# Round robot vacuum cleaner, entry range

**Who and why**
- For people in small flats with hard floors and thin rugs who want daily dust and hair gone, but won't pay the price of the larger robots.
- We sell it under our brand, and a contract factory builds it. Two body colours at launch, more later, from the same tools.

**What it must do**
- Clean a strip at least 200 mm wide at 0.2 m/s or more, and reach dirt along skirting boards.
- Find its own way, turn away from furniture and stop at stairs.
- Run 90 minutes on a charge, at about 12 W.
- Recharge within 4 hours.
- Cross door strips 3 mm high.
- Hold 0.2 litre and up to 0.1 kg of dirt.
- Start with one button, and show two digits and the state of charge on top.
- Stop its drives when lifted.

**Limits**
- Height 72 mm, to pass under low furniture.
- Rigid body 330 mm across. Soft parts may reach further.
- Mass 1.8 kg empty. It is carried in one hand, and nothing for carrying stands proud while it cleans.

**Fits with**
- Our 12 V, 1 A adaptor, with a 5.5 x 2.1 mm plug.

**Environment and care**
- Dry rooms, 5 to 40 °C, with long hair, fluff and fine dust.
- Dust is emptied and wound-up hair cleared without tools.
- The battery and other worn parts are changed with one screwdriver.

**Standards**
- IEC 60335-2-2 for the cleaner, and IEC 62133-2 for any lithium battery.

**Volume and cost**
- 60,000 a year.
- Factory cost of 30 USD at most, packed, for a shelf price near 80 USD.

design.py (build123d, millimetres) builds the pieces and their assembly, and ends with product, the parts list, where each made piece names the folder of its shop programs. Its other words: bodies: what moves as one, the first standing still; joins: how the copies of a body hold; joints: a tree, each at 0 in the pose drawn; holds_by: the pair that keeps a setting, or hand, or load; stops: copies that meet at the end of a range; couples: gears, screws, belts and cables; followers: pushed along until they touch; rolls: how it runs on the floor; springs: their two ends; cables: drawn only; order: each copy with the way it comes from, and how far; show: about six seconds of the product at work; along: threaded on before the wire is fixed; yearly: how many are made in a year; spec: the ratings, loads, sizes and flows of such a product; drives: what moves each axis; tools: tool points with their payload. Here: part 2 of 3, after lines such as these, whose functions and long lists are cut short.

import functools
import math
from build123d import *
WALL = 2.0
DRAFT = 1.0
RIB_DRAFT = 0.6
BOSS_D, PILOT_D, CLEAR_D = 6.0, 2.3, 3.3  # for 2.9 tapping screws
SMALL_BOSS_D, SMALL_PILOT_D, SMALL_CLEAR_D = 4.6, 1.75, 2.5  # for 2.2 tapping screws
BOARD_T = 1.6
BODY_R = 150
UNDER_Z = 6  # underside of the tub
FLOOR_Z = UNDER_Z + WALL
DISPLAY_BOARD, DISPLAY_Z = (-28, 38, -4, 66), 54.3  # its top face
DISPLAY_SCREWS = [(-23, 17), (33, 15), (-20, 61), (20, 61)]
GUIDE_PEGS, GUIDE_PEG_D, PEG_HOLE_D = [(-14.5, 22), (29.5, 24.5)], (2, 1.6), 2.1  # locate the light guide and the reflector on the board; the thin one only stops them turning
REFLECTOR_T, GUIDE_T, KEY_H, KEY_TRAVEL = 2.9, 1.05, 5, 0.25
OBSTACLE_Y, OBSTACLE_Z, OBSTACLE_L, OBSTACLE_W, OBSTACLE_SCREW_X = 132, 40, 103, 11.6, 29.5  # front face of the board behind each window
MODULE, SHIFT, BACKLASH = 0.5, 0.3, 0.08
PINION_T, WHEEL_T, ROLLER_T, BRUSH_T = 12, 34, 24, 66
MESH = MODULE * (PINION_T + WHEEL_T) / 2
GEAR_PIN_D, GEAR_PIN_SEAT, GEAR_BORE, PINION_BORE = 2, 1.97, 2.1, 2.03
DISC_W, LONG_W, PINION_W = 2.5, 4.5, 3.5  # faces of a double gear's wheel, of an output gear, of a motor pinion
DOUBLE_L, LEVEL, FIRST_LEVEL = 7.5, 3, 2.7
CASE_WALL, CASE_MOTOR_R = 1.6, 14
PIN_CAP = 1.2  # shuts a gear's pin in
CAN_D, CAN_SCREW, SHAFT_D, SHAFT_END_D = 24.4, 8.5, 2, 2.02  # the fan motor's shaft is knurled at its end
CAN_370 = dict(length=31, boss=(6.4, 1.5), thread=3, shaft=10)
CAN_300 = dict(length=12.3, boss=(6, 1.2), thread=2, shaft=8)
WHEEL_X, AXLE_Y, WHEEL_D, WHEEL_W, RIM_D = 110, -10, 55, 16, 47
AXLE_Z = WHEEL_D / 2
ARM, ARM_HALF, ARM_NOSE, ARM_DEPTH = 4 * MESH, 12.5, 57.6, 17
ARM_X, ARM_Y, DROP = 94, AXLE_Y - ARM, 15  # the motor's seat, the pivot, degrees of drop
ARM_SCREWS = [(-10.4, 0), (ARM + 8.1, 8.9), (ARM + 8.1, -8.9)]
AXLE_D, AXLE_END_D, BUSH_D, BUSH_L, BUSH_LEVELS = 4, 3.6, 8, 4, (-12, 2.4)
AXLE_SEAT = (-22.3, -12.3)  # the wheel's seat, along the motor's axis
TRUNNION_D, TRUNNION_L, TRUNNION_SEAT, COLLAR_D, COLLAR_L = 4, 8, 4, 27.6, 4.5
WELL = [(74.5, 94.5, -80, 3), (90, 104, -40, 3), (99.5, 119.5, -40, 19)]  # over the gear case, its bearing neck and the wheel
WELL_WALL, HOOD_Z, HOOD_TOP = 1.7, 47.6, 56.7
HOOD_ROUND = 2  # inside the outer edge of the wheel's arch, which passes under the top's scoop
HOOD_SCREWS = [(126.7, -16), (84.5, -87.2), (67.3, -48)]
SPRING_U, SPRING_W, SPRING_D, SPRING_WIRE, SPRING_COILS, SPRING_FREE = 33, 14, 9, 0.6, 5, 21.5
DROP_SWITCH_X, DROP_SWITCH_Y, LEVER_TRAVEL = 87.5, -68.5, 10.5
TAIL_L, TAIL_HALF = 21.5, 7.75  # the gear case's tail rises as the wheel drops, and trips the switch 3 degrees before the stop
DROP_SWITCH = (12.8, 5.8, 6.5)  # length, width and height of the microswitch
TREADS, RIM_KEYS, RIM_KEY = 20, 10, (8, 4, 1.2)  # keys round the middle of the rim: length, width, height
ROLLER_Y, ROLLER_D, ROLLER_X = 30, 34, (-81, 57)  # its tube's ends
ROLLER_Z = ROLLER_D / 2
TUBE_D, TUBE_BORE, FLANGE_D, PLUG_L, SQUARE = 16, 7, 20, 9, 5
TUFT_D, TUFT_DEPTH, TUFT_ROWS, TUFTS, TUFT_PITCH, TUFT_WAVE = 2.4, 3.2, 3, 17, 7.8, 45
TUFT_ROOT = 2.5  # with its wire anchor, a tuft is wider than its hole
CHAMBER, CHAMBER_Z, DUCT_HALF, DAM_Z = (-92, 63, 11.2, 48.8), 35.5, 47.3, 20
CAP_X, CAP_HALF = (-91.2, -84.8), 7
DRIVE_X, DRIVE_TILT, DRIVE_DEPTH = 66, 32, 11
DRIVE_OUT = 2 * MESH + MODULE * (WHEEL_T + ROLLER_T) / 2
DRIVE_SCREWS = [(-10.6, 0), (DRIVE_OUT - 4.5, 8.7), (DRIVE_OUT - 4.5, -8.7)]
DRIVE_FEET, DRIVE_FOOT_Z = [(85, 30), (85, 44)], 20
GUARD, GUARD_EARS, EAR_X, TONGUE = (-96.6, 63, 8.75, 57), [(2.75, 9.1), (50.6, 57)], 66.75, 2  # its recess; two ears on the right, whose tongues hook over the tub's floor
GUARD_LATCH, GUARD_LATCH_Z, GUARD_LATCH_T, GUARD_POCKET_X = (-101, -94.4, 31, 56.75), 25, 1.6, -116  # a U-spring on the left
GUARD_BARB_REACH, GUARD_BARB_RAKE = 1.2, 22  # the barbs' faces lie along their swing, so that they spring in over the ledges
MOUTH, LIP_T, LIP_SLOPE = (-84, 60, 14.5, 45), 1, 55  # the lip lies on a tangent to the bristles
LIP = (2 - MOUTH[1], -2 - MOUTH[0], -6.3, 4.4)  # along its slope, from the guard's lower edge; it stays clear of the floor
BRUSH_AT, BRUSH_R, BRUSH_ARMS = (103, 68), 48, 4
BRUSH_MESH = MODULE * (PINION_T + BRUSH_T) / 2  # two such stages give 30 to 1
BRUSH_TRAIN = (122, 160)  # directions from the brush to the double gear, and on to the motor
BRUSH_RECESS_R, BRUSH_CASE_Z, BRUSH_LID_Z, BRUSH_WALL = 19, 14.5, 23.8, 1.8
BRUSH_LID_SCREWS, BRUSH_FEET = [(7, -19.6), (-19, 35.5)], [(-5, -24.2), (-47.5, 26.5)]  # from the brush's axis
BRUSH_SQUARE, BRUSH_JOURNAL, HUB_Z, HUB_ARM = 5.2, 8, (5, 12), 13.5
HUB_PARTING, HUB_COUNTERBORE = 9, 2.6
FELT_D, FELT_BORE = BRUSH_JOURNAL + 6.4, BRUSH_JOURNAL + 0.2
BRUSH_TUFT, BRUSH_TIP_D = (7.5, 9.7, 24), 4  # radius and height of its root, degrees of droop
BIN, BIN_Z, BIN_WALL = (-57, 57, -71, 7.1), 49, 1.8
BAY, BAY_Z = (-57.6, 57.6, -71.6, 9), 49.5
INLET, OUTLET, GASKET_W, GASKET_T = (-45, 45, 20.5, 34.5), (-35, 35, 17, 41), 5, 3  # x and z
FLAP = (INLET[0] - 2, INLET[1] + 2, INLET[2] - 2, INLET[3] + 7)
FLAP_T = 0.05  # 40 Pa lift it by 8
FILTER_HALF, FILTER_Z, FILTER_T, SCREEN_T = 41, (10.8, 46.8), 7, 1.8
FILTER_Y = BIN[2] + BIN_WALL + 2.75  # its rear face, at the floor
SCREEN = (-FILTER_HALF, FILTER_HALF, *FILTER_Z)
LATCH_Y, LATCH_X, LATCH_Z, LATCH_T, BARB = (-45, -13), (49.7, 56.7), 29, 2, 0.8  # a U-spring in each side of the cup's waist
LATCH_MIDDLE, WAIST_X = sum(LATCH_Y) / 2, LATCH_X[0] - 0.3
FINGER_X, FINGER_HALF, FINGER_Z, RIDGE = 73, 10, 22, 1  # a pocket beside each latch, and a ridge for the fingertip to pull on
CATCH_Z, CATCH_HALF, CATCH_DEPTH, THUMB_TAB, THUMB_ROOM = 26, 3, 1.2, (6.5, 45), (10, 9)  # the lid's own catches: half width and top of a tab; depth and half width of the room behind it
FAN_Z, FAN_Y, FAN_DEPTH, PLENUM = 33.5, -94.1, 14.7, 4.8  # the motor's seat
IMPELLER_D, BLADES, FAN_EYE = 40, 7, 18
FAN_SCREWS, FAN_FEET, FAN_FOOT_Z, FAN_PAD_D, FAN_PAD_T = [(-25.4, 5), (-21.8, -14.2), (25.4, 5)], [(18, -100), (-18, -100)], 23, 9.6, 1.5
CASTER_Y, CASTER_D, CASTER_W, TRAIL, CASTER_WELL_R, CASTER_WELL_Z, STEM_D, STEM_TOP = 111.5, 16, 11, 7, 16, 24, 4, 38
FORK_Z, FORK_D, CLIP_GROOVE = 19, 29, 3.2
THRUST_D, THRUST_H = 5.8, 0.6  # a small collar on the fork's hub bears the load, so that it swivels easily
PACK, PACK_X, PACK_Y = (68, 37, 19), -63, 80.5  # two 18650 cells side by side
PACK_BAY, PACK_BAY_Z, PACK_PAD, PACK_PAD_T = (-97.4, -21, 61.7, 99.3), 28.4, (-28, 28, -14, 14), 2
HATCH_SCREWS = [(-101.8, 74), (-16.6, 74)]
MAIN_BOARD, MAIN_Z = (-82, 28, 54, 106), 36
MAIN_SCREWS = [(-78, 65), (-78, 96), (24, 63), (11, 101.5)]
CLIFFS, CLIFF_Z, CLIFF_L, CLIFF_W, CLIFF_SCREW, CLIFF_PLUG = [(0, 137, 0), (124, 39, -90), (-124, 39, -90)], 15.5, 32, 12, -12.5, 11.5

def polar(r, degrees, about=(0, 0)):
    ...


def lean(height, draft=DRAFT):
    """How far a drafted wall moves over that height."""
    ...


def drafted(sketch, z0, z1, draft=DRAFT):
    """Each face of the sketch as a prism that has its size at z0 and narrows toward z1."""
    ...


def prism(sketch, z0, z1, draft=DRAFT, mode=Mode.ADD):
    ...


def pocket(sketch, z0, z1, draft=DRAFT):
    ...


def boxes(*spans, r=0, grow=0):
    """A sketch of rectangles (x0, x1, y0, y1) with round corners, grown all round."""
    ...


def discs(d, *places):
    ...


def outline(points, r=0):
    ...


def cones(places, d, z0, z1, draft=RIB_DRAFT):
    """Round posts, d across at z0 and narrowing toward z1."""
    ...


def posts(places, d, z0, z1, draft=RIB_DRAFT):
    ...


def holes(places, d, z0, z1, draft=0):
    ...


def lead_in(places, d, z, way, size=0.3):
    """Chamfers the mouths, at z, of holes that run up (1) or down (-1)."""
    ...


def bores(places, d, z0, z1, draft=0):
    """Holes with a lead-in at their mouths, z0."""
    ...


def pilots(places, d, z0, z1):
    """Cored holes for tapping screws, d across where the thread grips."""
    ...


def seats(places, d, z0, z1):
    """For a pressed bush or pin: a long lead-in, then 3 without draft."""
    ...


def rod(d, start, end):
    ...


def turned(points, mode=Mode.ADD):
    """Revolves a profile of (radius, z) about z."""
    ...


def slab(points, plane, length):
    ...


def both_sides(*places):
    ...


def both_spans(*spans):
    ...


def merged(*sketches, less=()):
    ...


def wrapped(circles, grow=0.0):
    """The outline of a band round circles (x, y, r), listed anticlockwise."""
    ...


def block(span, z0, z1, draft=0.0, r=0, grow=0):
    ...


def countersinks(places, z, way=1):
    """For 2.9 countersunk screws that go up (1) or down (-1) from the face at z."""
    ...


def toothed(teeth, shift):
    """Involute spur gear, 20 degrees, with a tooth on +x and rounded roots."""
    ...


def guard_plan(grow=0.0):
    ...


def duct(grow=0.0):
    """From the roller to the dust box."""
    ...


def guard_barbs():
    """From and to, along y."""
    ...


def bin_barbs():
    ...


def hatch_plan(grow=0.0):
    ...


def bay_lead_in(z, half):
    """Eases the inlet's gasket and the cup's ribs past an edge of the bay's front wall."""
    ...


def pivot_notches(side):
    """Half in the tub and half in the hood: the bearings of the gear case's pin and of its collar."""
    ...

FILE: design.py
def make_hatch():
    with BuildPart() as hatch:
        prism(hatch_plan(-0.25), UNDER_Z, FLOOR_Z, 0)
        prism(boxes((PACK_X + PACK[0] / 2 + 0.3, PACK_X + PACK[0] / 2 + 1.6, PACK_BAY[2] + 2, PACK_Y + 2)), FLOOR_Z, FLOOR_Z + 3, 0)  # keeps the pack from sliding
        countersinks(HATCH_SCREWS, UNDER_Z)
    return hatch.part


def make_battery_pad():
    with BuildPart() as pad:
        prism(boxes(PACK_PAD, r=2), 0, PACK_PAD_T, 0)
    return pad.part


def guard_latch_gap():
    """The room inside the guard's U-spring, whose outer leg leans in so that it can swing past its ledges."""
    (x0, x1, y0, y1), t, high = GUARD_LATCH, GUARD_LATCH_T, GUARD_LATCH_Z - GUARD_LATCH_T
    gap = [(x0 + t, UNDER_Z), (x1 - t, UNDER_Z), (x1 - t - lean(high - UNDER_Z, RIB_DRAFT), high), (x0 + t + lean(high - UNDER_Z, 3.2), high)]
    return slab(gap, Plane.XZ.offset(-y1), y1 - y0)


def guard_barb_tip():
    return GUARD_LATCH[0] - GUARD_BARB_REACH, FLOOR_Z + lean(GUARD_BARB_REACH, GUARD_BARB_RAKE)


def make_guard():
    """Hooked in on the right and latched on the left, it comes off without a tool. Nothing rigid hangs below the tub."""
    (x0, x1, y0, y1), (u0, u1, v0, v1), wall = MOUTH, GUARD_LATCH, CHAMBER[2] + 0.25
    seat = lambda z: (y0 - lean(z - UNDER_Z, 90 - LIP_SLOPE), z)
    along_x = Plane.YZ.offset(x0)
    with BuildPart() as guard:
        plate = merged(guard_plan(-0.25), boxes((CHAMBER[1] - 1, CHAMBER[1] + WALL - 0.3, ROLLER_Y - 6.2, ROLLER_Y + 6.2)), less=[boxes((x0, x1, seat(FLOOR_Z)[0], y1))])
        prism(plate, UNDER_Z, FLOOR_Z, 0)
        add(slab([(wall, UNDER_Z), (y0 - 0.4, UNDER_Z), seat(UNDER_Z + 0.55), seat(9.6), (wall + 0.05, 9.6)], along_x, x1 - x0))  # the lip's seat
        add(slab([(BAY[3], FLOOR_Z), seat(FLOOR_Z), seat(9.6), (BAY[3] + 1.1, DAM_Z), (BAY[3] + lean(DAM_Z - FLOOR_Z, RIB_DRAFT), DAM_Z)], along_x, x1 - x0) & duct(-0.35))  # the ramp on to the dust box
        add(slab([(y1 + 0.9, FLOOR_Z), (CHAMBER[3] - 0.3, FLOOR_Z), (CHAMBER[3] - 0.4, 13), (CHAMBER[3] - 1.1, 13)], along_x, x1 - x0) & block(MOUTH[:2] + (0, BODY_R), FLOOR_Z, 14, DRAFT))  # stiffens the front rail
        add(bay_lead_in(UNDER_Z, BAY[1]), mode=Mode.SUBTRACT)
        prism(boxes(*((EAR_X - 2.6, EAR_X + TONGUE, a + 0.85, b - 0.85) for a, b in GUARD_EARS)), FLOOR_Z, FLOOR_Z + 1.8, 0)

        # the latch, with a ridge for the fingertip and a barb on each side of it
        spring = [(u0, UNDER_Z), (u1, UNDER_Z), (u1, GUARD_LATCH_Z), (u0 + lean(GUARD_LATCH_Z - FLOOR_Z, 3.5), GUARD_LATCH_Z), (u0, FLOOR_Z)]
        add(slab(spring, Plane.XZ.offset(-v1), v1 - v0) & block((u0 - 1, u1, v0, v1), FLOOR_Z, GUARD_LATCH_Z, RIB_DRAFT))
        prism(boxes(GUARD_LATCH, (u0 - RIDGE, u0 + 1, v0 + 6, v1 - 6)), UNDER_Z, FLOOR_Z, 0)
        tip_x, tip_z = guard_barb_tip()
        barb = [(u0 + 0.7, FLOOR_Z), (u0, FLOOR_Z), (tip_x, tip_z), (tip_x, tip_z + 0.6), (u0 + 0.7, tip_z + 4.6)]
        add([slab(barb, Plane.XZ.offset(-b), b - a) for a, b in guard_barbs()])
        add(guard_latch_gap(), mode=Mode.SUBTRACT)
        pocket(boxes((GUARD[0] - 1, u1 - GUARD_LATCH_T, v0 - 1.2, v0)), UNDER_Z, FLOOR_Z, 0)
    return guard.part


def make_lip():
    with BuildPart() as lip:
        prism(boxes(LIP, r=1), 0, LIP_T, 0)
    return lip.part


# ================================================================ Caster
def fork_holes():
    return rod(GEAR_PIN_D - 0.04, (-10, -TRAIL, CASTER_D / 2), (10, -TRAIL, CASTER_D / 2))


def make_caster_fork():
    inside = CASTER_W / 2 + 0.3
    with BuildPart() as fork:
        posts([(0, 0)], FORK_D, FORK_Z, FORK_Z + WALL, 0)
        posts([(0, 0)], STEM_D + 4.5, FORK_Z + WALL, CASTER_WELL_Z - THRUST_H, 0)
        posts([(0, 0)], THRUST_D, CASTER_WELL_Z - THRUST_H, CASTER_WELL_Z, 0)
        cheek = slab([(-TRAIL - 4.8, FORK_Z), (9, FORK_Z), (-TRAIL + 2.5, 5.2), (-TRAIL - 2.8, 5.2), (-TRAIL - 4.4, 8)], Plane.YZ.offset(-10), 20)
        add([cheek & block(span, FORK_Z, 4, RIB_DRAFT) for span in both_spans((inside, inside + 2.3, -14, 14))])
        holes([(0, 0)], STEM_D - 0.06, FORK_Z, CASTER_WELL_Z)
        lead_in([(0, 0)], STEM_D - 0.06, FORK_Z, 1)
        add(fork_holes(), mode=Mode.SUBTRACT)
    return fork.part


def make_caster_wheel():
    r, half, bore = CASTER_D / 2, CASTER_W / 2, GEAR_BORE / 2
    side = [(r - 0.1, 2.5), (r - 0.9, half - 0.7), (r - 2.2, half - 0.7), (r - 2.4, 1), (bore + 1.6, 1), (bore + 1.4, half), (bore, half)]
    with BuildPart() as wheel:
        turned([(r, 0), *side, *((x, -z) for x, z in side[::-1])])
    return wheel.part


def stem_profile(groove=True):
    r, top, clip = STEM_D / 2, STEM_TOP + 2.6, STEM_TOP + 0.2
    slot = [(r, clip), (CLIP_GROOVE / 2, clip), (CLIP_GROOVE / 2, clip + 0.65), (r, clip + 0.65)]  # groove 3.2 of a DIN 6799 clip
    return [(0, FORK_Z - 1.4), (3.2, FORK_Z - 1.4), (3.5, FORK_Z - 1.1), (3.5, FORK_Z), (r, FORK_Z), *(slot if groove else []), (r, top - 0.4), (r - 0.4, top), (0, top)]


def make_caster_stem():
    with BuildPart() as stem:
        turned(stem_profile())
    return stem.part


# ================================================================ Gears; z runs along the motor's shaft from its seat
def make_pinion():
    """A slip fit, bonded with retaining compound, so that no pressing force goes through the motor."""
    with BuildPart() as pinion:
        extrude(toothed(PINION_T, SHIFT), PINION_W)
        holes([(0, 0)], PINION_BORE, 0, PINION_W)
        lead_in([(0, 0)], PINION_BORE, 0, 1, 0.2)
    return pinion.part


def double_gear(teeth, length):
    with BuildPart() as gear:
        extrude(toothed(teeth, -SHIFT), DISC_W)
        extrude(toothed(PINION_T, SHIFT), length)
        if teeth > WHEEL_T:  # thinner web
            pocket(merged(discs(MODULE * teeth - 5), less=[discs(9)]), 0, 0.9, 0)
        holes([(0, 0)], GEAR_BORE, 0, length)
        lead_in([(0, 0)], GEAR_BORE, 0, 1)
    return gear.part


def make_double_gear():
    return double_gear(WHEEL_T, DOUBLE_L)


def plain_gear(bore):
    with BuildPart() as gear:
        extrude(toothed(WHEEL_T, -SHIFT), LONG_W)
        web = merged(discs(12.4), less=[discs(bore + 4)])
        pocket(web, 0, 1.2, 0)
        pocket(web, LONG_W, LONG_W - 1.2, 0)
        holes([(0, 0)], bore, 0, LONG_W)
        lead_in([(0, 0)], bore, 0, 1)
    return gear.part


def make_output_gear():
    return plain_gear(AXLE_D - 0.08)


def make_idler_gear():
    return plain_gear(GEAR_BORE)


def level(k):
    return FIRST_LEVEL + k * LEVEL


def motor_seat(can):
    """Holes for a motor's boss and its two screws, in a floor that lies on z = 0."""
    holes([(0, 0)], can["boss"][0] + 0.15, 0, WALL)
    holes([(0, CAN_SCREW), (0, -CAN_SCREW)], can["thread"] + 0.3, 0, WALL)


def gear_case(plan, depth, screws, pins, boss_d=SMALL_BOSS_D, pilot_d=SMALL_PILOT_D):
    """A cup with the motor's seat, bosses for the lid's screws, and a post for each (u, height) of the gears' pins."""
    prism(plan(0), depth, 0, RIB_DRAFT)
    pocket(plan(-CASE_WALL), depth, WALL, RIB_DRAFT)
    add([boss & drafted(plan(-0.5), depth, 0, RIB_DRAFT)[0] for boss in cones(screws, boss_d, 1, depth) + [block((-20, screws[0][0], -boss_d / 2, boss_d / 2), 1, depth, RIB_DRAFT)]])
    pilots(screws, pilot_d, depth, WALL + 1)
    motor_seat(CAN_370)
    for u, top in pins:
        posts([(u, 0)], 4.3, 1, top - 0.2)
        bores([(u, 0)], GEAR_PIN_SEAT, top - 0.2, 1)


def gear_lid(plan, depth, screws, pins):
    prism(plan(0), depth, depth + WALL, 0)
    holes(screws, SMALL_CLEAR_D, depth, depth + WALL)
    for u, top in pins:
        posts([(u, 0)], 4.3, depth + 1, top + 0.2)
        bores([(u, 0)], GEAR_BORE + 2 * lean(depth + WALL - top, RIB_DRAFT), top + 0.2, depth + WALL, RIB_DRAFT)


# ================================================================ Wheel modules: the same case serves left and right, turned over
def arm_plan(grow=0.0):
    return merged(discs(2 * (CASE_MOTOR_R + grow)), boxes((0, ARM_NOSE, -ARM_HALF, ARM_HALF), r=3.5, grow=grow))


def make_wheel_case():
    axle, (outer, inner) = [(ARM, 0)], BUSH_LEVELS
    with BuildPart() as case:
        gear_case(arm_plan, ARM_DEPTH, ARM_SCREWS, [((k + 1) * MESH, level(k)) for k in range(3)], BOSS_D - 0.3, PILOT_D)
        prism(merged(discs(COLLAR_D), less=[discs(CAN_D + 0.5)]), 0, -COLLAR_L)  # collar: the outer pivot
        posts(axle, BUSH_D + 3.6, 0, outer)
        posts(axle, BUSH_D + 3.4, 1, inner + BUSH_L)
        holes(axle, 5.6, outer, inner, RIB_DRAFT)
        seats(axle, BUSH_D - 0.08, outer, outer + BUSH_L)  # sintered bushes 4 x 8 x 4
        seats(axle, BUSH_D - 0.08, inner + BUSH_L, inner)
        tabs = [(SPRING_U - 1.4, SPRING_U + 1.4, side * (ARM_HALF - 1), side * (ARM_HALF + 2.5)) for side in (1, -1)]
        prism(boxes(*tabs), ARM_DEPTH, 2 * SPRING_W - ARM_DEPTH)  # the upper one locates the spring
        prism(boxes(*((-TAIL_L, -11.2, side * (TAIL_HALF - 1.8), side * TAIL_HALF) for side in (1, -1))), ARM_DEPTH, 3, RIB_DRAFT)  # the upper one works the drop switch
    return case.part


def make_wheel_lid():
    with BuildPart() as lid:
        gear_lid(arm_plan, ARM_DEPTH, ARM_SCREWS, [((k + 1) * MESH, level(k) + DOUBLE_L) for k in range(3)])
        countersinks(ARM_SCREWS, ARM_DEPTH + WALL, -1)
        posts([(ARM, 0)], AXLE_D - 0.4, ARM_DEPTH + 1, level(3) + LONG_W + 0.25, 0)  # backs the axle while the wheel is pressed on
        posts([(0, 0)], TRUNNION_D + 3.6, ARM_DEPTH + 1, ARM_DEPTH + WALL - TRUNNION_SEAT - 1.5)
        seats([(0, 0)], TRUNNION_D - 0.05, ARM_DEPTH + WALL, ARM_DEPTH + WALL - TRUNNION_SEAT)
    return lid.part


def axle_profile():
    r, end, (z0, z1), collar, top = AXLE_D / 2 - 0.02, AXLE_END_D / 2, AXLE_SEAT, BUSH_LEVELS[1] + BUSH_L + 0.05, level(3) + LONG_W
    return [(0, z0), (end - 0.3, z0), (end, z0 + 0.3), (end, z1 - 0.3), (r, z1), (r, collar), (3, collar), (3, collar + 1.1), (r, collar + 1.1), (r, top - 0.3), (r - 0.3, top), (0, top)]


def make_wheel_axle():
    """Both ends are knurled."""
    with BuildPart() as axle:
        turned(axle_profile())
    return axle.part


def rim_keys(r, middle):
    """Keys that stand on the radius r, drafted both ways from the middle of the rim."""
    long, wide, high = RIM_KEY
    half = block((r - 1, r + 2 * high, -long / 2, long / 2), 0, wide / 2, 2) & cones([(0, 0)], 2 * (r + high), 0, wide / 2, 2)[0]
    key = Pos(0, 0, middle) * (half + half.mirror(Plane.XY))
    return [Rot(0, 0, 360 * k / RIM_KEYS) * key for k in range(RIM_KEYS)]


def make_wheel_hub():
    """The keys lock the tyre against turning and against walking off either way."""
    outer = ARM_X - WHEEL_X - WHEEL_W / 2
    inner, middle, r = outer + WHEEL_W, outer + WHEEL_W / 2, RIM_D / 2
    taper = lean(WHEEL_W / 2)
    with BuildPart() as hub:
        turned([(0, outer), (r - taper - 0.6, outer), (r - taper, outer + 0.6), (r, middle), (r - taper, inner), (r - 1.8, inner), (r - 1.8 - 2 * taper, outer + 1.7), (0, outer + 1.7)])
        add(rim_keys(r, middle))
        posts([(0, 0)], AXLE_END_D + 4.2, outer + 1, AXLE_SEAT[1])
        spoke = block((2.8, r - 1, -0.65, 0.65), outer + 1, AXLE_SEAT[1] - 1.5, RIB_DRAFT)
        add([Rot(0, 0, 60 * k) * spoke for k in range(6)])
        bores([(0, 0)], AXLE_END_D - 0.06, AXLE_SEAT[1], AXLE_SEAT[0])
    return hub.part


def make_tyre():
    outer = ARM_X - WHEEL_X - WHEEL_W / 2
    inner, middle, r = outer + WHEEL_W, outer + WHEEL_W / 2, RIM_D / 2 - 0.5  # stretched over the rim
    with BuildPart() as tyre:
        turned([(r - lean(WHEEL_W, RIB_DRAFT), outer), (WHEEL_D / 2 - 0.8, outer), (WHEEL_D / 2 - 0.1, outer + 0.8), (WHEEL_D / 2, middle), (WHEEL_D / 2 - 0.1, inner - 0.8), (WHEEL_D / 2 - 0.8, inner),
                (r + 1.2, inner), (r, inner - 1.2)])
        add(rim_keys(r - 0.1, middle), mode=Mode.SUBTRACT)
        for side, shift in ((outer, 0.25), (inner, 0.75)):  # two staggered rows of lugs
            groove = block((WHEEL_D / 2 - 1.7, WHEEL_D / 2 + 1, -1.6, 1.6), side, middle, DRAFT)
            add([Rot(0, 0, 360 * (k + shift) / TREADS) * groove for k in range(TREADS)], mode=Mode.SUBTRACT)
    return tyre.part


def hood_body(grow=0.0):
    """The room under the right hood; grown by a wall, its outside."""
    wheel = block(WELL[2], AXLE_Z, HOOD_TOP + grow, RIB_DRAFT, grow=grow)
    with BuildPart() as body:
        add(wheel.fillet(23 + grow, wheel.edges().filter_by(Axis.X).group_by(Axis.Z)[-1]))
        fillet(body.faces().sort_by(Axis.X)[-1].edges().sort_by(Axis.Z)[1:], HOOD_ROUND + grow)
        prism(boxes(WELL[0], (WELL[1][0], WELL[2][0] + 1, *WELL[1][2:]), grow=grow), AXLE_Z, HOOD_Z + grow, RIB_DRAFT)
    return body.part


def switch_span(aside, along):
    return DROP_SWITCH_X - aside, DROP_SWITCH_X + aside, DROP_SWITCH_Y - along, DROP_SWITCH_Y + along


def hook_blade():
    """The room between the two hooks that hold the drop switch."""
    return block(switch_span(DROP_SWITCH[1] / 2 + 0.18, 2.3), HOOD_Z + WELL_WALL, HOOD_Z - DROP_SWITCH[2] - 0.1, RIB_DRAFT)


def switch_hooks():
    half, ledge = DROP_SWITCH[1] / 2, HOOD_Z - DROP_SWITCH[2] - 0.1
    hook = [(half, HOOD_Z), (half + 1.3, HOOD_Z), (half + 1.1, ledge - 0.75), (half + 0.2, ledge - 0.75), (half - 0.5, ledge - 0.1), (half - 0.5, ledge), (half, ledge)]
    taper = block(switch_span(10, 2), HOOD_Z, ledge - 1, RIB_DRAFT)
    return [slab([(DROP_SWITCH_X + side * x, z) for x, z in hook], Plane.XZ.offset(-DROP_SWITCH_Y - 3), 6) & taper for side in (1, -1)]


def make_right_hood():
    x0, x1 = WELL[0][:2]
    switch = switch_span(DROP_SWITCH[1] / 2, DROP_SWITCH[0] / 2)
    spring = [(ARM_X - SPRING_W, ARM_Y + SPRING_U)]
    (a, b), (c, d), (e, f) = HOOD_SCREWS
    with BuildPart() as hood:
        add(hood_body(WELL_WALL))
        prism(boxes((WELL[2][1] - 4, a + 4, b - 4, b + 4), (c - 4, c + 4, d - 4, WELL[0][2] + 4), (e - 4, x0 + 4, f - 4, f + 4), r=3), AXLE_Z, AXLE_Z + WALL, 0)
        add(hood_body(), mode=Mode.SUBTRACT)
        prism(boxes((x0 - 1, x1 - 4, AXLE_Y - 0.9, AXLE_Y + 0.9)), HOOD_Z + 0.5, AXLE_Z + ARM_HALF, RIB_DRAFT)  # the gear case stops on this rib
        prism(merged(discs(SPRING_D - 2 * SPRING_WIRE - 0.5, *spring), less=[discs(4.6, *spring)]), HOOD_Z, HOOD_Z - 2.5, 0)
        prism(merged(boxes(switch, grow=1.4), less=[boxes(switch, grow=0.1), boxes(switch_span(10, 3.2))]), HOOD_Z, HOOD_Z - 3, 0)
        add(switch_hooks())
        add(hook_blade(), mode=Mode.SUBTRACT)
        pocket(boxes(switch, grow=-0.9), HOOD_Z, HOOD_Z + WELL_WALL, 0)  # its terminals pass here
        holes(HOOD_SCREWS, CLEAR_D, AXLE_Z, AXLE_Z + WALL)
        add(pivot_notches(1), mode=Mode.SUBTRACT)
    return hood.part


def make_left_hood():
    with BuildPart() as hood:
        add(make_right_hood())
        mirror(about=Plane.YZ, mode=Mode.REPLACE)
    return hood.part


def spring_fitted():
    return HOOD_Z - AXLE_Z - ARM_HALF


def make_wheel_spring():
    with BuildPart() as spring:
        prism(merged(discs(SPRING_D), less=[discs(SPRING_D - 2 * SPRING_WIRE)]), 0, spring_fitted(), 0)
    return spring.part


# ================================================================ Roller and its drive
def drive_plane():
    y, z = polar(DRIVE_OUT, DRIVE_TILT, (ROLLER_Y, ROLLER_Z))
    return Plane((DRIVE_X, y, z), x_dir=(0, *polar(1, 180 + DRIVE_TILT)), z_dir=(1, 0, 0))


def drive_plan(grow=0.0):
    (u, v), corner = DRIVE_SCREWS[1], 2.6
    return wrapped([(0, 0, CASE_MOTOR_R), (u, -v, corner), (DRIVE_OUT, 0, 8.7), (u, v, corner)], grow)


def make_roller_case():
    with BuildPart() as case:
        gear_case(drive_plan, DRIVE_DEPTH, DRIVE_SCREWS, [(MESH, level(0)), (2 * MESH, level(1))])
        posts([(DRIVE_OUT, 0)], 12.7, 1, 4.9)
        bores([(DRIVE_OUT, 0)], 9.74, 4.9, 0, RIB_DRAFT)
    return case.part


def forked_foot(reach, half, places, z, plane, way):
    """A level foot that grows out of a moulding along its pull (way), with an open slot for each screw. Places are the robot's; plane is where the moulding lies."""
    root = (Vector(places[0]) + Vector(places[-1])) / 2 - Vector(way) * reach + Vector(0, 0, z + WALL / 2)
    with BuildPart() as foot:
        add(Plane(root, x_dir=(-way[1], way[0], 0), z_dir=way) * block((-half, half, -WALL / 2, WALL / 2), 0, reach + 3.5, RIB_DRAFT, grow=lean(reach - 1, RIB_DRAFT)))
        holes(places, CLEAR_D, z - 1, z + WALL + 1)
        for x, y in places:
            along, across = Vector(way) * 12, Vector(-way[1], way[0]) * (CLEAR_D / 2)
            pocket(outline([Vector(x, y) + p for p in (across, -across, along - across * 1.2, along + across * 1.2)]), z - 1, z + WALL + 1, 0)
    return plane.location.inverse() * foot.part


def make_roller_lid():
    face = DRIVE_X + DRIVE_DEPTH + WALL
    (x, y0), (_, y1) = DRIVE_FEET
    with BuildPart() as lid:
        gear_lid(drive_plan, DRIVE_DEPTH, DRIVE_SCREWS, [(MESH, level(0) + DOUBLE_L), (2 * MESH, level(1) + LONG_W)])
        posts([(DRIVE_OUT, 0)], 7, DRIVE_DEPTH + 1, level(1) + LONG_W + 0.2, 0)
        bores([(DRIVE_OUT, 0)], 3.65, level(1) + LONG_W + 0.2, DRIVE_DEPTH + WALL)
        posts([(MESH, 0), (2 * MESH, 0)], 4.3, DRIVE_DEPTH + WALL, DRIVE_DEPTH + WALL + PIN_CAP, DRAFT)
        add(forked_foot(x - face, (y1 - y0) / 2 + 4.5, DRIVE_FEET, DRIVE_FOOT_Z, drive_plane(), (1, 0)))
    return lid.part


def make_roller_gear():
    top = level(1) + LONG_W
    with BuildPart() as gear:
        with Locations((0, 0, level(1))):
            add(Solid.extrude(toothed(ROLLER_T, SHIFT), (0, 0, LONG_W)))
        posts([(0, 0)], 11.4, level(1), 5.1, 0)
        posts([(0, 0)], 9.5, 5.1, 0, 0)  # journal
        posts([(0, 0)], 3.5, top, DRIVE_DEPTH + WALL - 0.2, 0)
        pocket(boxes((-SQUARE / 2, SQUARE / 2, -SQUARE / 2, SQUARE / 2), grow=0.16), 0, top - 2.2, RIB_DRAFT)  # drives the roller
    return gear.part


def tuft_places():
    """Where each tuft stands along the tube, and its angle. The three wavy rows are staggered, so that their tracks overlap; their ends lead, and work the dirt toward the duct."""
    step, places = TUFT_PITCH / TUFT_ROWS, []
    first = (ROLLER_X[1] - ROLLER_X[0] - (TUFTS * TUFT_ROWS - 1) * step) / 2
    for row in range(TUFT_ROWS):
        for z in (first + row * step + k * TUFT_PITCH for k in range(TUFTS)):
            places.append((z, 5 * round((360 * row / TUFT_ROWS + TUFT_WAVE * math.cos(math.pi * (1 + z / ROLLER_X[0]))) / 5)))
    return places


def tuft_planes():
    """The bottom of each blind hole; z points outward."""
    return [Rot(0, 0, angle) * Pos(TUBE_D / 2 - TUFT_DEPTH, 0, z) * Rot(0, 90, 0) for z, angle in tuft_places()]


def make_roller_tube():
    with BuildPart() as drill:
        turned([(0, -lean(TUFT_D / 2, 31)), (TUFT_D / 2, 0), (TUFT_D / 2, TUBE_D / 2), (0, TUBE_D / 2)])
    with BuildPart() as tube:
        prism(merged(discs(TUBE_D), less=[discs(TUBE_BORE)]), 0, ROLLER_X[1] - ROLLER_X[0], 0)
        add([at * drill.part for at in tuft_planes()], mode=Mode.SUBTRACT)
    return tube.part


def roller_end():
    """Plug, cemented in the tube, and hair flange; the tube ends at z = 0."""
    r = TUBE_BORE / 2 - 0.05
    turned([(r - 1.4, -PLUG_L), (r - 0.5, -PLUG_L), (r - 0.08, -PLUG_L + 0.8), (r, -3), (r, 0), (FLANGE_D / 2, 0), (FLANGE_D / 2, 1.8), (0, 1.8), (0, 0), (r - 1.55, 0)])


def make_roller_drive_end():
    neck = DRIVE_X - ROLLER_X[1] - 0.8
    with BuildPart() as end:
        roller_end()
        posts([(0, 0)], 7.4, 1.8, neck, DRAFT)
        square = boxes((-SQUARE / 2, SQUARE / 2, -SQUARE / 2, SQUARE / 2), r=0.6)
        prism(square, neck, neck + 2.4, 0)
        prism(square, neck + 2.4, neck + 6, 8)  # tapered, so that the roller can be swung in
        holes([(0, 0)], 2.6, 0, neck + 4, RIB_DRAFT)
    return end.part


def make_roller_idle_end():
    nose = ROLLER_X[0] - CAP_X[1] - 0.3
    with BuildPart() as end:
        roller_end()
        posts([(0, 0)], 6.2, -2.7, nose, 0)
        bores([(0, 0)], 2.96, nose, -1.5)  # blind, as the cap is: the pin is shut in
    return end.part


def make_roller_cap():
    """z runs from the roller outward, -y is down."""
    length, half = CAP_X[1] - CAP_X[0], CAP_HALF - 0.1
    span = (-half, half, FLOOR_Z - ROLLER_Z, half)
    with BuildPart() as cap:
        prism(boxes(span, r=2), 0, length, RIB_DRAFT)
        pocket(merged(boxes(span, r=2, grow=-1.3), less=[discs(9)]), 0, length - 1.4, RIB_DRAFT)
        seats([(0, 0)], 5.92, 0, BUSH_L)  # sintered bush 3 x 6 x 4
        holes([(0, 0)], 4, 4, length - 1.2)
    return cap.part


# ================================================================ Side brush; x and y from its axis, z from the floor
def brush_stations():
    middle = polar(BRUSH_MESH, BRUSH_TRAIN[0])
    return middle, polar(BRUSH_MESH, BRUSH_TRAIN[1], middle)


def brush_motor_plane():
    return Plane((*brush_stations()[1], BRUSH_LID_Z + BRUSH_WALL), x_dir=polar(1, BRUSH_TRAIN[1]), z_dir=(0, 0, -1))


def brush_plan(grow=0.0):
    middle, motor = brush_stations()
    return merged(discs(MODULE * BRUSH_T + 4.8 + 2 * grow, (0, 0), middle), discs(2 * (CASE_MOTOR_R + grow), motor))

def make_brush_case():
    middle, motor = brush_stations()
    floor, foot = BRUSH_CASE_Z + BRUSH_WALL, BRUSH_LID_Z - WALL
    with BuildPart() as case:
        prism(brush_plan(), BRUSH_LID_Z, BRUSH_CASE_Z, RIB_DRAFT)
        for at, root in zip(BRUSH_FEET, ((0, -8), motor)):
            prism(wrapped([(*at, 4), (*root, 6)]), foot, BRUSH_LID_Z, 0)
        posts(BRUSH_LID_SCREWS, SMALL_BOSS_D + 0.2, BRUSH_LID_Z, BRUSH_CASE_Z + 1)
        pocket(brush_plan(-1.5), BRUSH_LID_Z, floor, RIB_DRAFT)
        posts([(0, 0)], BRUSH_JOURNAL + 4, HUB_Z[1] + 0.9, floor + 0.4, 0)  # plain bearing
        posts([middle], 4.3, BRUSH_CASE_Z + 1, floor + 0.2, 0)
        bores([(0, 0)], BRUSH_JOURNAL + 0.2, floor + 0.4, HUB_Z[1])
        holes([middle], GEAR_PIN_D + 0.06, floor + 0.2, BRUSH_CASE_Z + 1)
        pilots(BRUSH_LID_SCREWS, SMALL_PILOT_D, BRUSH_LID_Z, BRUSH_CASE_Z + 2.6)
        holes(BRUSH_FEET, CLEAR_D, foot, BRUSH_LID_Z)
    return case.part


def make_brush_lid():
    middle, motor = brush_stations()
    top = BRUSH_LID_Z + BRUSH_WALL
    with BuildPart() as lid:
        prism(merged(brush_plan(), discs(5.6, *BRUSH_LID_SCREWS)), BRUSH_LID_Z, top, 0)
        posts([middle], 4.3, top, BRUSH_LID_Z - 0.6, 0)
        posts([(0, 0)], 4.3, top, BRUSH_LID_Z - 3.7)
        holes([(0, 0), middle], GEAR_PIN_SEAT, BRUSH_CASE_Z, top)
        posts([(0, 0), middle], 4.3, top, top + PIN_CAP, DRAFT)
        holes(BRUSH_LID_SCREWS, SMALL_CLEAR_D, BRUSH_LID_Z, top)
        holes([motor], CAN_300["boss"][0] + 0.15, BRUSH_LID_Z, top)
        holes([polar(CAN_SCREW, BRUSH_TRAIN[1] + side * 90, motor) for side in (1, -1)], CAN_300["thread"] + 0.3, BRUSH_LID_Z, top)
    return lid.part


def make_brush_double_gear():
    return double_gear(BRUSH_T, 6.4)


def make_brush_gear():
    foot, shoulder, tip = BRUSH_CASE_Z + BRUSH_WALL + 0.5, HUB_Z[1], HUB_Z[1] - 3
    with BuildPart() as gear:
        with Locations((0, 0, foot)):
            add(Solid.extrude(toothed(BRUSH_T, -SHIFT), (0, 0, 3)))
        pocket(merged(discs(MODULE * BRUSH_T - 5), less=[discs(7)]), foot + 3, foot + 1.8, 0)
        posts([(0, 0)], BRUSH_JOURNAL, foot, shoulder, 0)
        prism(boxes((-BRUSH_SQUARE / 2, BRUSH_SQUARE / 2, -BRUSH_SQUARE / 2, BRUSH_SQUARE / 2), r=0.6), shoulder, tip, 0)
        bores([(0, 0)], GEAR_BORE, foot + 3, BRUSH_CASE_Z + 0.7)
        pilots([(0, 0)], PILOT_D, tip, BRUSH_CASE_Z + 0.7)
    return gear.part


def brush_tuft_depth():
    return (HUB_ARM - BRUSH_TUFT[0]) / math.cos(math.radians(BRUSH_TUFT[2]))


def brush_tuft_planes():
    r, z, droop = BRUSH_TUFT
    return [Rot(0, 0, 360 * k / BRUSH_ARMS) * Pos(r, 0, z) * Rot(0, 90 + droop, 0) for k in range(BRUSH_ARMS)]


def make_brush_hub(drilled=True):
    """Sunk in the tub; the ends of its arms slope, and ride over an edge."""
    (z0, z1), (r, z, droop) = HUB_Z, BRUSH_TUFT
    end = lambda height: (HUB_ARM + lean(height - z + lean(HUB_ARM - r, droop), droop), height)
    side = [(0, z0), end(z0), end(HUB_PARTING), (HUB_ARM + 0.5, HUB_PARTING + 0.6), (r + 1.5, z1 - 0.3), (0, z1 - 0.3)]
    width = (-1, HUB_ARM + 2, -2.2, 2.2)
    arm = slab(side, Plane.XZ.offset(-3), 6) & (block(width, HUB_PARTING, z0, 2) + block(width, HUB_PARTING, z1, 2))
    with BuildPart() as hub:
        turned([(0, z0), (5.6, z0), (6.2, HUB_PARTING), (6.1, z1 - 0.6), (5.6, z1), (0, z1)])
        add([Rot(0, 0, 360 * k / BRUSH_ARMS) * arm for k in range(BRUSH_ARMS)])
        pocket(boxes((-BRUSH_SQUARE / 2, BRUSH_SQUARE / 2, -BRUSH_SQUARE / 2, BRUSH_SQUARE / 2), grow=0.08), z1, z1 - 3, 0)
        holes([(0, 0)], 6.4, z0, z0 + HUB_COUNTERBORE)
        holes([(0, 0)], CLEAR_D, z0, z1)
        if drilled:
            add([at * Solid.make_cylinder(TUFT_D / 2, HUB_ARM) for at in brush_tuft_planes()], mode=Mode.SUBTRACT)
    return hub.part


def make_felt_washer():
    with BuildPart() as washer:
        prism(merged(discs(FELT_D), less=[discs(FELT_BORE)]), 0, 1, 0)
    return washer.part


# ================================================================ Fan; z runs forward along the motor's shaft, y is up
def fan_plane():
    return Plane((0, FAN_Y, FAN_Z), x_dir=(-1, 0, 0), z_dir=(0, 1, 0))


def scroll_plan(grow=0.0, beyond=0):
    """Two outlets, each for half the impeller: the body is too low for a scroll that carries all the air."""
    r, middle = IMPELLER_D / 2 + 3 + grow, -0.5
    return merged(discs(2 * r, (0, middle)), boxes((0, 34 + beyond, middle - r, grow - 8), (0, -28 - beyond, middle + r, 8 - grow)))


def fan_body():
    return drafted(scroll_plan(CASE_WALL), FAN_DEPTH, 0, RIB_DRAFT)[0]


def make_fan_case():
    with BuildPart() as case:
        add(fan_body())
        posts(FAN_SCREWS, SMALL_BOSS_D + 0.2, FAN_DEPTH, FAN_DEPTH - 8)
        pocket(scroll_plan(0, 6), FAN_DEPTH, WALL, RIB_DRAFT)
        pilots(FAN_SCREWS, SMALL_PILOT_D, FAN_DEPTH, FAN_DEPTH - 6.5)
        motor_seat(CAN_370)
        for x, y in FAN_FEET:
            add(forked_foot(FAN_Y + 1 - y, 4, [(x, y)], FAN_FOOT_Z, fan_plane(), (0, -1)))
    return case.part


def make_fan_cover():
    x0, x1, z0, z1 = OUTLET
    mouth, top = (x0, x1, z0 - FAN_Z - 1.5, z1 - FAN_Z + 2), FAN_DEPTH + 1.8
    with BuildPart() as cover:
        prism(merged(scroll_plan(CASE_WALL), boxes(mouth, r=2, grow=2.6)), FAN_DEPTH, top, 0)
        prism(merged(boxes(mouth, r=2, grow=2.6), less=[boxes(mouth, r=2, grow=0.4)]), top, top + PLENUM)  # carries the gasket
        holes([(0, 0)], FAN_EYE, FAN_DEPTH, top)
        lead_in([(0, 0)], FAN_EYE, top, -1, 0.8)
        holes(FAN_SCREWS, SMALL_CLEAR_D, FAN_DEPTH, top)
    return cover.part


def make_impeller():
    r, back = IMPELLER_D / 2, 5
    with BuildSketch() as blade:  # swept back against the turning
        with BuildLine() as spine:
            ThreePointArc(polar(FAN_EYE / 2 - 0.5, 0), polar(14, -42), polar(r - 1.3, -80))
        SlotArc(spine.line.edge(), 1.4)
    with BuildPart() as impeller:
        turned([(0, 2.6), (3, 2.6), (3.1, back), (r, back), (r - 0.1, back + 1.4), (4.5, back + 1.4), (2.6, back + 3), (2.4, 10), (0, 10)])
        vane = drafted(blade.sketch, back + 1.4, FAN_DEPTH - 0.7)[0]
        add([Rot(0, 0, 360 * k / BLADES) * vane for k in range(BLADES)])
        bores([(0, 0)], SHAFT_END_D - 0.04, 2.6, 10)
    return impeller.part


def make_fan_pad():
    with BuildPart() as pad:
        prism(merged(discs(FAN_PAD_D), less=[discs(CLEAR_D)]), 0, FAN_PAD_T, 0)
    return pad.part


# ================================================================ Dust box: a cup with a waist, open downward, on a lid that latches into the tub
def bin_wall(front, inside=False):
    """The plane of its drafted front or rear wall, on the outer face or the inner: y is the height, z points out of the box."""
    way = 1 if front else -1
    normal = Vector(0, *polar(1, RIB_DRAFT if front else 180 - RIB_DRAFT))
    y = BIN[3 if front else 2] + way * (lean(FLOOR_Z, RIB_DRAFT) - BIN_WALL * inside)
    return Plane((0, y, 0), x_dir=(-way, 0, 0), z_dir=normal)


def bin_windows(reach=1):
    """Inlet and outlet, as the slides that form them."""
    planes = Plane((0, BIN[3], 0), x_dir=(-1, 0, 0), z_dir=(0, 1, 0)), Plane((0, BIN[2], 0), x_dir=(1, 0, 0), z_dir=(0, -1, 0))
    return [plane * block(span, reach, -BIN_WALL - 0.6, RIB_DRAFT, 2, lean(reach, RIB_DRAFT)) for plane, span in zip(planes, (INLET, OUTLET))]


def waist_plan(grow=0.0):
    """The notches in which the latches stand. They lie off the middle, so the lid fits one way only."""
    return boxes(*both_spans((WAIST_X, BIN[1] + 6, LATCH_Y[0] - 1.2, LATCH_Y[1] + 1.2)), r=0.5, grow=grow)


def waist(grow=0.0):
    """The notches, and the rooms for a thumb behind the catches, whose floors the catches hook on."""
    deep, half = THUMB_ROOM
    thumbs = boxes(*both_spans((WAIST_X - deep, WAIST_X + 4, LATCH_MIDDLE - half, LATCH_MIDDLE + half)), r=1.5, grow=grow)
    return drafted(waist_plan(grow + lean(BIN_Z - FLOOR_Z, RIB_DRAFT)), BIN_Z, FLOOR_Z, RIB_DRAFT) + drafted(thumbs, BIN_Z, CATCH_Z - grow, RIB_DRAFT)


def filter_plane():
    """The filter's rear face. It leans with the guides, against the draft of the wall: its gasket is wedged in, and holds filter and screen with some 4 N."""
    return Plane((0, FILTER_Y, 0), x_dir=(1, 0, 0), z_dir=(0, *polar(1, 180 + RIB_DRAFT)))


def make_bin():
    rear, half, top = BIN[2] + BIN_WALL, FILTER_HALF, BIN_Z - 1
    front = FILTER_Y + FILTER_T + SCREEN_T - lean(top, RIB_DRAFT) + 0.04
    with BuildPart() as room:
        add(block(BIN, FLOOR_Z, BIN_Z - BIN_WALL, RIB_DRAFT, 3.5, -BIN_WALL))
        add(waist(BIN_WALL), mode=Mode.SUBTRACT)
    with BuildPart() as cup:
        add(block(BIN, FLOOR_Z, BIN_Z, RIB_DRAFT, 3.5))
        fillet(cup.faces().sort_by(Axis.Z)[-1].edges(), 1.5)
        rib = [(BIN[3] - 1.2, FLOOR_Z), (BAY[3] - 0.3, FLOOR_Z), (BAY[3] - 0.65, BIN_Z - 8), (BIN[3] - 1.2, BIN_Z - 2)]
        runners = drafted(boxes(*both_spans((BIN[1] - 6, BIN[1] - 4, 0, BAY[3] + 1))), FLOOR_Z, BIN_Z, RIB_DRAFT)
        add([slab(rib, Plane.YZ.offset(-BIN[1]), 2 * BIN[1]) & runner for runner in runners])  # guide the box in its bay
        add(waist(), mode=Mode.SUBTRACT)
        add(room.part, mode=Mode.SUBTRACT)
        guides = (half + 0.15, half + 2.1, rear - 0.8, front + 2.1), (half - 3.5, half + 2.1, front, front + 2.1)
        prism(boxes(*both_spans(*guides)), top, FILTER_Z[0] + 0.2, RIB_DRAFT)
        add(bin_windows(), mode=Mode.SUBTRACT)
    return cup.part


def latch_gaps():
    """The room inside each U-spring."""
    (x0, x1), (y0, y1), taper = LATCH_X, LATCH_Y, lean(LATCH_Z - UNDER_Z, RIB_DRAFT)
    gap = [(x0 + LATCH_T, UNDER_Z), (x1 - LATCH_T, UNDER_Z), (x1 - LATCH_T - taper, LATCH_Z - LATCH_T), (x0 + LATCH_T + taper, LATCH_Z - LATCH_T)]
    return [slab([(side * x, z) for x, z in gap], Plane.XZ.offset(-y1), y1 - y0) for side in (1, -1)]


def latch_bodies():
    plan = boxes(*both_spans((*LATCH_X, *LATCH_Y)))
    return [top + foot for top, foot in zip(drafted(plan, FLOOR_Z, LATCH_Z, RIB_DRAFT), drafted(plan, UNDER_Z, FLOOR_Z, 0))]


def catch_tip():
    return WAIST_X - lean(CATCH_Z - FLOOR_Z, RIB_DRAFT) - CATCH_DEPTH


def catch_blades():
    """The room under each catch."""
    return drafted(boxes(*both_spans((catch_tip() - 0.3, LATCH_X[0] + 0.55, LATCH_MIDDLE - CATCH_HALF - 0.4, LATCH_MIDDLE + CATCH_HALF + 0.4))), UNDER_Z, CATCH_Z + 0.1, RIB_DRAFT)


def make_bin_lid():
    """Pinching the U-springs frees the box from the tub. The cup has catches of its own, which stand free between the springs: a thumb pushes their tabs outward."""
    (x0, x1), (y0, y1), (tab, tab_top) = LATCH_X, LATCH_Y, THUMB_TAB
    bridge, taper = LATCH_Z - LATCH_T, lean(LATCH_Z - UNDER_Z, RIB_DRAFT)
    across = lambda points, y, length: [slab([(side * x, z) for x, z in points], Plane.XZ.offset(-y - length), length) for side in (1, -1)]
    inside = lambda gap: merged(boxes(BIN, r=3.5, grow=-BIN_WALL - gap), less=[waist_plan(BIN_WALL + gap)])
    with BuildPart() as lid:
        prism(merged(boxes((*BIN[:3], BAY[3] - 0.3), r=3.5), less=[boxes(*both_spans((x0 + LATCH_T, BAY[1], y0 - 1.2, y1 + 1.2)))]), UNDER_Z, FLOOR_Z, 0)
        prism(merged(inside(0.12), less=[inside(1.6)]), FLOOR_Z, FILTER_Z[0], 0)  # locates the cup
        prism(boxes((-FILTER_HALF + 4, FILTER_HALF - 4, FILTER_Y + FILTER_T - 0.8, FILTER_Y + FILTER_T + 1)), FLOOR_Z, FILTER_Z[0] - 0.1, 0)  # under the filter
        add(latch_bodies())
        pocket(boxes(*both_spans((x0 - 1, x1 - LATCH_T - taper - 0.1, LATCH_MIDDLE - tab - 1.7, LATCH_MIDDLE + tab + 1.7))), LATCH_Z, FLOOR_Z, RIB_DRAFT)
        barb = [(x1 - 0.5, FLOOR_Z), (BAY[1] + BARB, FLOOR_Z), (BAY[1] + BARB, FLOOR_Z + 0.6), (x1 - 0.5, FLOOR_Z + 5.4)]
        add([solid for a, b in bin_barbs() for solid in across(barb, a, b - a)])
        prism(boxes(*both_spans((x1 - 1, x1 + RIDGE, LATCH_MIDDLE - FINGER_HALF + 2, LATCH_MIDDLE + FINGER_HALF - 2))), UNDER_Z, FLOOR_Z, 0)

        # the cup's catches
        prism(boxes(*both_spans((x0, x0 + LATCH_T + taper + lean(bridge - FLOOR_Z, RIB_DRAFT), LATCH_MIDDLE - tab, LATCH_MIDDLE + tab))), FLOOR_Z, tab_top, RIB_DRAFT)
        catch = [(x0 + 0.7, CATCH_Z + 0.1), (catch_tip(), CATCH_Z + 0.1), (catch_tip(), CATCH_Z + 0.6), (x0 + 0.7, CATCH_Z + 5.4)]
        add(across(catch, LATCH_MIDDLE - CATCH_HALF, 2 * CATCH_HALF))
        add(latch_gaps() + catch_blades(), mode=Mode.SUBTRACT)
    return lid.part


def gasket(span):
    """Soft polyurethane foam; it is squeezed by a third, with about 5 N."""
    with BuildPart() as frame:
        prism(merged(boxes(span, r=2, grow=GASKET_W), less=[boxes(span, r=2)]), 0, GASKET_T, 0)
    return frame.part


def make_inlet_gasket():
    return gasket(INLET)


def make_outlet_gasket():
    return gasket(OUTLET)


def make_flap():
    """Glued along the 3 at its upper edge; the air lifts it, and it keeps the dust in when the fan stops."""
    with BuildPart() as flap:
        prism(boxes(FLAP, r=1), -FLAP_T, 0, 0)
    return flap.part


def make_screen_frame():
    z0, z1 = FILTER_Z
    panes = [(x0, x1, y0, y1) for x0, x1 in ((1, FILTER_HALF - 4), (-1, 4 - FILTER_HALF)) for y0, y1 in ((z0 + 3, (z0 + z1) / 2 - 1), ((z0 + z1) / 2 + 1, z1 - 3))]
    with BuildPart() as frame:
        prism(merged(boxes(SCREEN), less=[boxes(*panes, r=1)]), 0, SCREEN_T - 0.2, 0)
    return frame.part


def make_screen_mesh():
    with BuildPart() as mesh:
        prism(boxes(SCREEN, r=1, grow=-0.3), 0, 0.2, 0)
    return mesh.part


# ================================================================ Circuit boards, bare
def board(span, screws, r=2, pegs=()):
    with BuildPart() as plate:
        prism(merged(boxes(span, r=r), less=[discs(SMALL_CLEAR_D, *screws), *(discs(PEG_HOLE_D, at) for at in pegs)]), 0, BOARD_T, 0)
    return plate.part


def make_main_board():
    return board(MAIN_BOARD, MAIN_SCREWS)


def make_display_board():
    return board(DISPLAY_BOARD, DISPLAY_SCREWS, pegs=GUIDE_PEGS)


def make_obstacle_board():
    return board((-OBSTACLE_L / 2, OBSTACLE_L / 2, -OBSTACLE_W / 2, OBSTACLE_W / 2), both_sides((OBSTACLE_SCREW_X, 0)), 1)


def make_cliff_board():
    return board((-CLIFF_L / 2, CLIFF_L / 2, -CLIFF_W / 2, CLIFF_W / 2), [(CLIFF_SCREW, 0)], 1)


# ================================================================ Bought parts
def cross_recess(z, reach, depth, width):
    for turn in (0, 90):
        add(Rot(0, 0, turn) * slab([(-reach, z), (reach, z), (0.3, z - depth), (-0.3, z - depth)], Plane.XZ.offset(-width / 2), width), mode=Mode.SUBTRACT)


def pan_screw(d, length, head, point):
    """head: diameter, height of its rim, height, diameter of its top. point: length, diameter of its tip."""
    across, rim, high, top = head
    with BuildPart() as screw:
        turned([(0, -length), (point[1] / 2, -length), (d / 2, point[0] - length), (d / 2, 0), (across / 2, 0), (across / 2, rim), (top / 2, high), (0, high)])
        cross_recess(high, 0.45 * top, 0.6 * high, 0.22 * d)
    return screw.part


def make_screw():
    return pan_screw(2.9, 9.5, (5.5, 1.39, 2.41, 3.6), (2.32, 0.6))


def make_small_screw():
    return pan_screw(2.2, 6.5, (4.2, 1.06, 1.83, 2.8), (1.76, 0.4))


def make_brush_screw():
    """As thick as the hatch's screws, so that one screwdriver fits both."""
    return pan_screw(2.9, 6.5, (5.5, 1.39, 2.41, 3.6), (2.32, 0.6))


def make_motor_screw():
    return pan_screw(3, 5, (5.6, 1.08, 2.4, 3.2), (0.36, 2.3))


def make_brush_motor_screw():
    return pan_screw(2, 4, (4, 0.72, 1.6, 2.4), (0.24, 1.5))


def make_flush_screw():
    """ISO 7050 ST2.9 x 9.5; the top of its head is z = 0."""
    with BuildPart() as screw:
        turned([(0, -9.5), (0.3, -9.5), (1.45, -7.2), (1.45, -1.5), (2.75, -0.2), (2.75, 0), (0, 0)])
        cross_recess(0, 1.6, 1.5, 0.6)
    return screw.part


def tube_piece(d, bore, length, edge):
    with BuildPart() as piece:
        Cylinder(d / 2, length, align=(Align.CENTER, Align.CENTER, Align.MIN))
        if bore:
            Hole(bore / 2)
        chamfer(piece.edges().filter_by(GeomType.CIRCLE), edge)
    return piece.part


def make_pin(d, length):
    return tube_piece(d, 0, length, d / 10)


def make_bush(bore, d):
    return tube_piece(d, bore, BUSH_L, 0.2)


def make_clip():
    with BuildPart() as clip:
        prism(merged(discs(7), less=[discs(3.2), outline([(-1.35, 0), (1.35, 0), (1.35, -1.5), (2, -4), (-2, -4), (-1.35, -1.5)])]), 0, 0.6, 0)
    return clip.part


def can_motor(can):
    """Its seat is z = 0, the can lies at -z, the screws along x."""
    length, (boss, high), cap = can["length"], can["boss"], 2.5
    posts([(0, 0)], CAN_D, 0, cap - length, 0)
    fillet(faces().sort_by(Axis.Z)[-1].edges(), 0.9)
    posts([(0, 0)], CAN_D - 1, cap - length, -length, 0)
    posts([(0, 0)], boss, 0, high, 0)
    posts([(0, 0)], boss, -length, -length - cap / 2, 0)
    prism(boxes(*both_spans((7.85, 8.25, -1.2, 1.2))), -length, -length - cap, 0)  # terminals
    holes([(0, 0)], SHAFT_D + 0.04, high, -high - 1)
    holes(both_sides((CAN_SCREW, 0)), can["thread"], 0, -3.5)


def make_motor(can):
    with BuildPart() as motor:
        can_motor(can)
    return motor.part


def make_wheel_motor():
    tail = -CAN_370["length"] - 1
    with BuildPart() as motor:
        can_motor(CAN_370)
        posts([(0, 0)], 22, tail, tail - 1, 0)  # the encoder's board, the cover of its magnet, and its socket
        posts([(0, 0)], 13, tail - 1, tail - 4, 0)
        prism(boxes((-5.5, 5.5, -12, -7)), tail - 1, tail - 4.5, 0)
    return motor.part


def make_motor_shaft(can, knurled=False):
    with BuildPart() as shaft:
        posts([(0, 0)], SHAFT_D, -can["boss"][1] - 0.9, can["shaft"], 0)
        if knurled:
            posts([(0, 0)], SHAFT_END_D, can["boss"][1] + 0.3, can["shaft"], 0)
        chamfer(shaft.edges().group_by(Axis.Z)[-1], 0.2)
    return shaft.part


def make_roller_tuft():
    length, root = ROLLER_D / 2 - TUBE_D / 2 + TUFT_DEPTH - 0.2, TUFT_DEPTH + 0.4
    with BuildPart() as bunch:
        turned([(0, 0), (TUFT_ROOT / 2, 0), (TUFT_ROOT / 2, root), (2.3, length), (0, length)])
    return bunch.part


def make_brush_tuft():
    r, z, droop = BRUSH_TUFT
    tip, root = Vector(BRUSH_R - r, 0.47 * BRUSH_TIP_D - z).rotate(Axis.Z, droop), brush_tuft_depth() + 0.5
    length, lift = tip.X, tip.Y
    with BuildPart() as bunch:
        for share, bend in ((0, 0), (0.25, 0.07), (0.5, 0.31), (0.75, 0.64), (1, 1)):
            with BuildSketch(Plane.XY.offset(root + share * (length - root))):
                with Locations((-bend * lift, 0)):
                    Circle((TUFT_ROOT + share * (BRUSH_TIP_D - TUFT_ROOT)) / 2)
        loft()
        posts([(0, 0)], TUFT_ROOT, 0, root, 0)
    return bunch.part


def make_battery():
    length, wide, high = PACK
    with BuildPart() as pack:
        with BuildSketch(Plane.YZ):
            with Locations((0, high / 2)):
                SlotOverall(wide, high)
        extrude(amount=length / 2, both=True)
        fillet(pack.faces().filter_by(Axis.X).edges(), 1)
    return pack.part


def make_filter():
    """Pleated fleece in a frame; it lies at -z."""
    z0, z1 = FILTER_Z
    pleat = lambda x: slab([(x - 1.6, 0), (x + 1.6, 0), (x, 1.2 - FILTER_T)], Plane.XZ.offset(2 - z1), z1 - z0 - 4)
    with BuildPart() as cartridge:
        prism(boxes(SCREEN), 0, -FILTER_T, 0)
        add([pleat(4 * k) for k in range(-9, 10)], mode=Mode.SUBTRACT)
        add([Pos(0, 0, -FILTER_T) * pleat(4 * k + 2).mirror(Plane.XY) for k in range(-9, 9)], mode=Mode.SUBTRACT)
    return cartridge.part


def make_socket():
    with BuildPart() as socket:
        turned([(0, -13), (3.25, -13), (3.25, -8), (4, -8), (4, 0), (5, 0), (5, 2), (2.85, 2), (2.85, -7), (1, -7), (1, 0.5), (0, 0.5)])
    return socket.part


def make_socket_nut():
    with BuildPart() as nut:
        with BuildSketch():
            RegularPolygon(6.5, 6, major_radius=False)
            Circle(4, mode=Mode.SUBTRACT)
        extrude(amount=4)
    return nut.part


def make_rocker_housing():
    with BuildPart() as housing:
        prism(boxes((-7.5, 7.5, -5.25, 5.25), r=1), 0, 1.5, 0)
        chamfer(housing.faces().sort_by(Axis.Z)[-1].edges(), 0.5)
        prism(boxes((-6.6, 6.6, -4.1, 4.1)), 0, -10.5, 0)
        add([slab([(side * 6.55, -0.8), (side * 7.3, -2.4), (side * 6.55, -6.8)], Plane.XZ.offset(-1.85), 3.7) for side in (1, -1)])  # snap wedges
        pocket(boxes((-5.6, 5.6, -3.4, 3.4)), -4, 2, 0)
        add(rod(1.3, (0, -3.85, 0.75), (0, 3.85, 0.75)), mode=Mode.SUBTRACT)
        prism(boxes((-0.4, 0.4, -1.4, 1.4), (4.6, 5.4, -1.4, 1.4)), -10.5, -16.5, 0)  # tabs
    return housing.part


def make_rocker():
    """Level; it is set off, 11 degrees over."""
    with BuildPart() as rocker:
        add(rod(10.9, (0, -3.25, 0), (0, 3.25, 0)) & slab([(0, 1.05), (5.45, 2.1), (5.45, -2), (-5.45, -2), (-5.45, 2.1)], Plane.XZ.offset(-4), 8))
        add(rod(1.2, (0, -3.8, 0), (0, 3.8, 0)))
    return rocker.part


def make_drop_switch():
    """Its terminals from the hinge on: common, normally open, normally closed."""
    with BuildPart() as case:
        prism(boxes((-6.4, 6.4, -1.5, 5)), 0, 5.8, 0)
        chamfer(case.edges().filter_by(Axis.Z), 0.4)
        holes(both_sides((3.25, 0)), 2, 0, 5.8)
        pocket(boxes((-2.75, -0.25, 2.2, 5)), 2.05, 3.75, 0)  # the plunger's guide
        holes([(-5.4, 5.3)], 1.3, 1.2, 4.6)
        prism(boxes(*((x - 0.25, x + 0.25, -5, -1.5) for x in (-5.08, 0, 5.08))), 2.3, 3.5, 0)  # terminals
    return case.part


def make_drop_lever():
    """At rest, about its hinge."""
    with BuildPart() as lever:
        prism(merged(discs(1.2), Rot(0, 0, 12.5) * boxes((0, 10.8, -0.15, 0.15))), 1.3, 4.5, 0)
        add(rod(1.6, (3.9, -1.3, 2.9), (3.9, 0.76, 2.9)))  # plunger
    return lever.part


def make_key_switch():
    leg = [(2.7, 1), (2.7, 1.3), (3.7, 1.3), (3.7, 0.3), (4.5, 0.3), (4.5, 0), (3.4, 0), (3.4, 1)]
    with BuildPart() as body:
        prism(boxes((-3, 3, -3, 3)), 0, 3.5, 0)
        holes([(0, 0)], 3.7, 3.5, 2.2)
        add([slab([(side * x, z) for x, z in leg], Plane.XZ.offset(y - 0.35), 0.7) for side in (1, -1) for y in (-2.25, 2.25)])
    return body.part


def make_key_plunger():
    with BuildPart() as plunger:
        posts([(0, 0)], 3.5, 2.7, KEY_H, 0)
        chamfer(plunger.faces().sort_by(Axis.Z)[-1].edges(), 0.15)
    return plunger.part
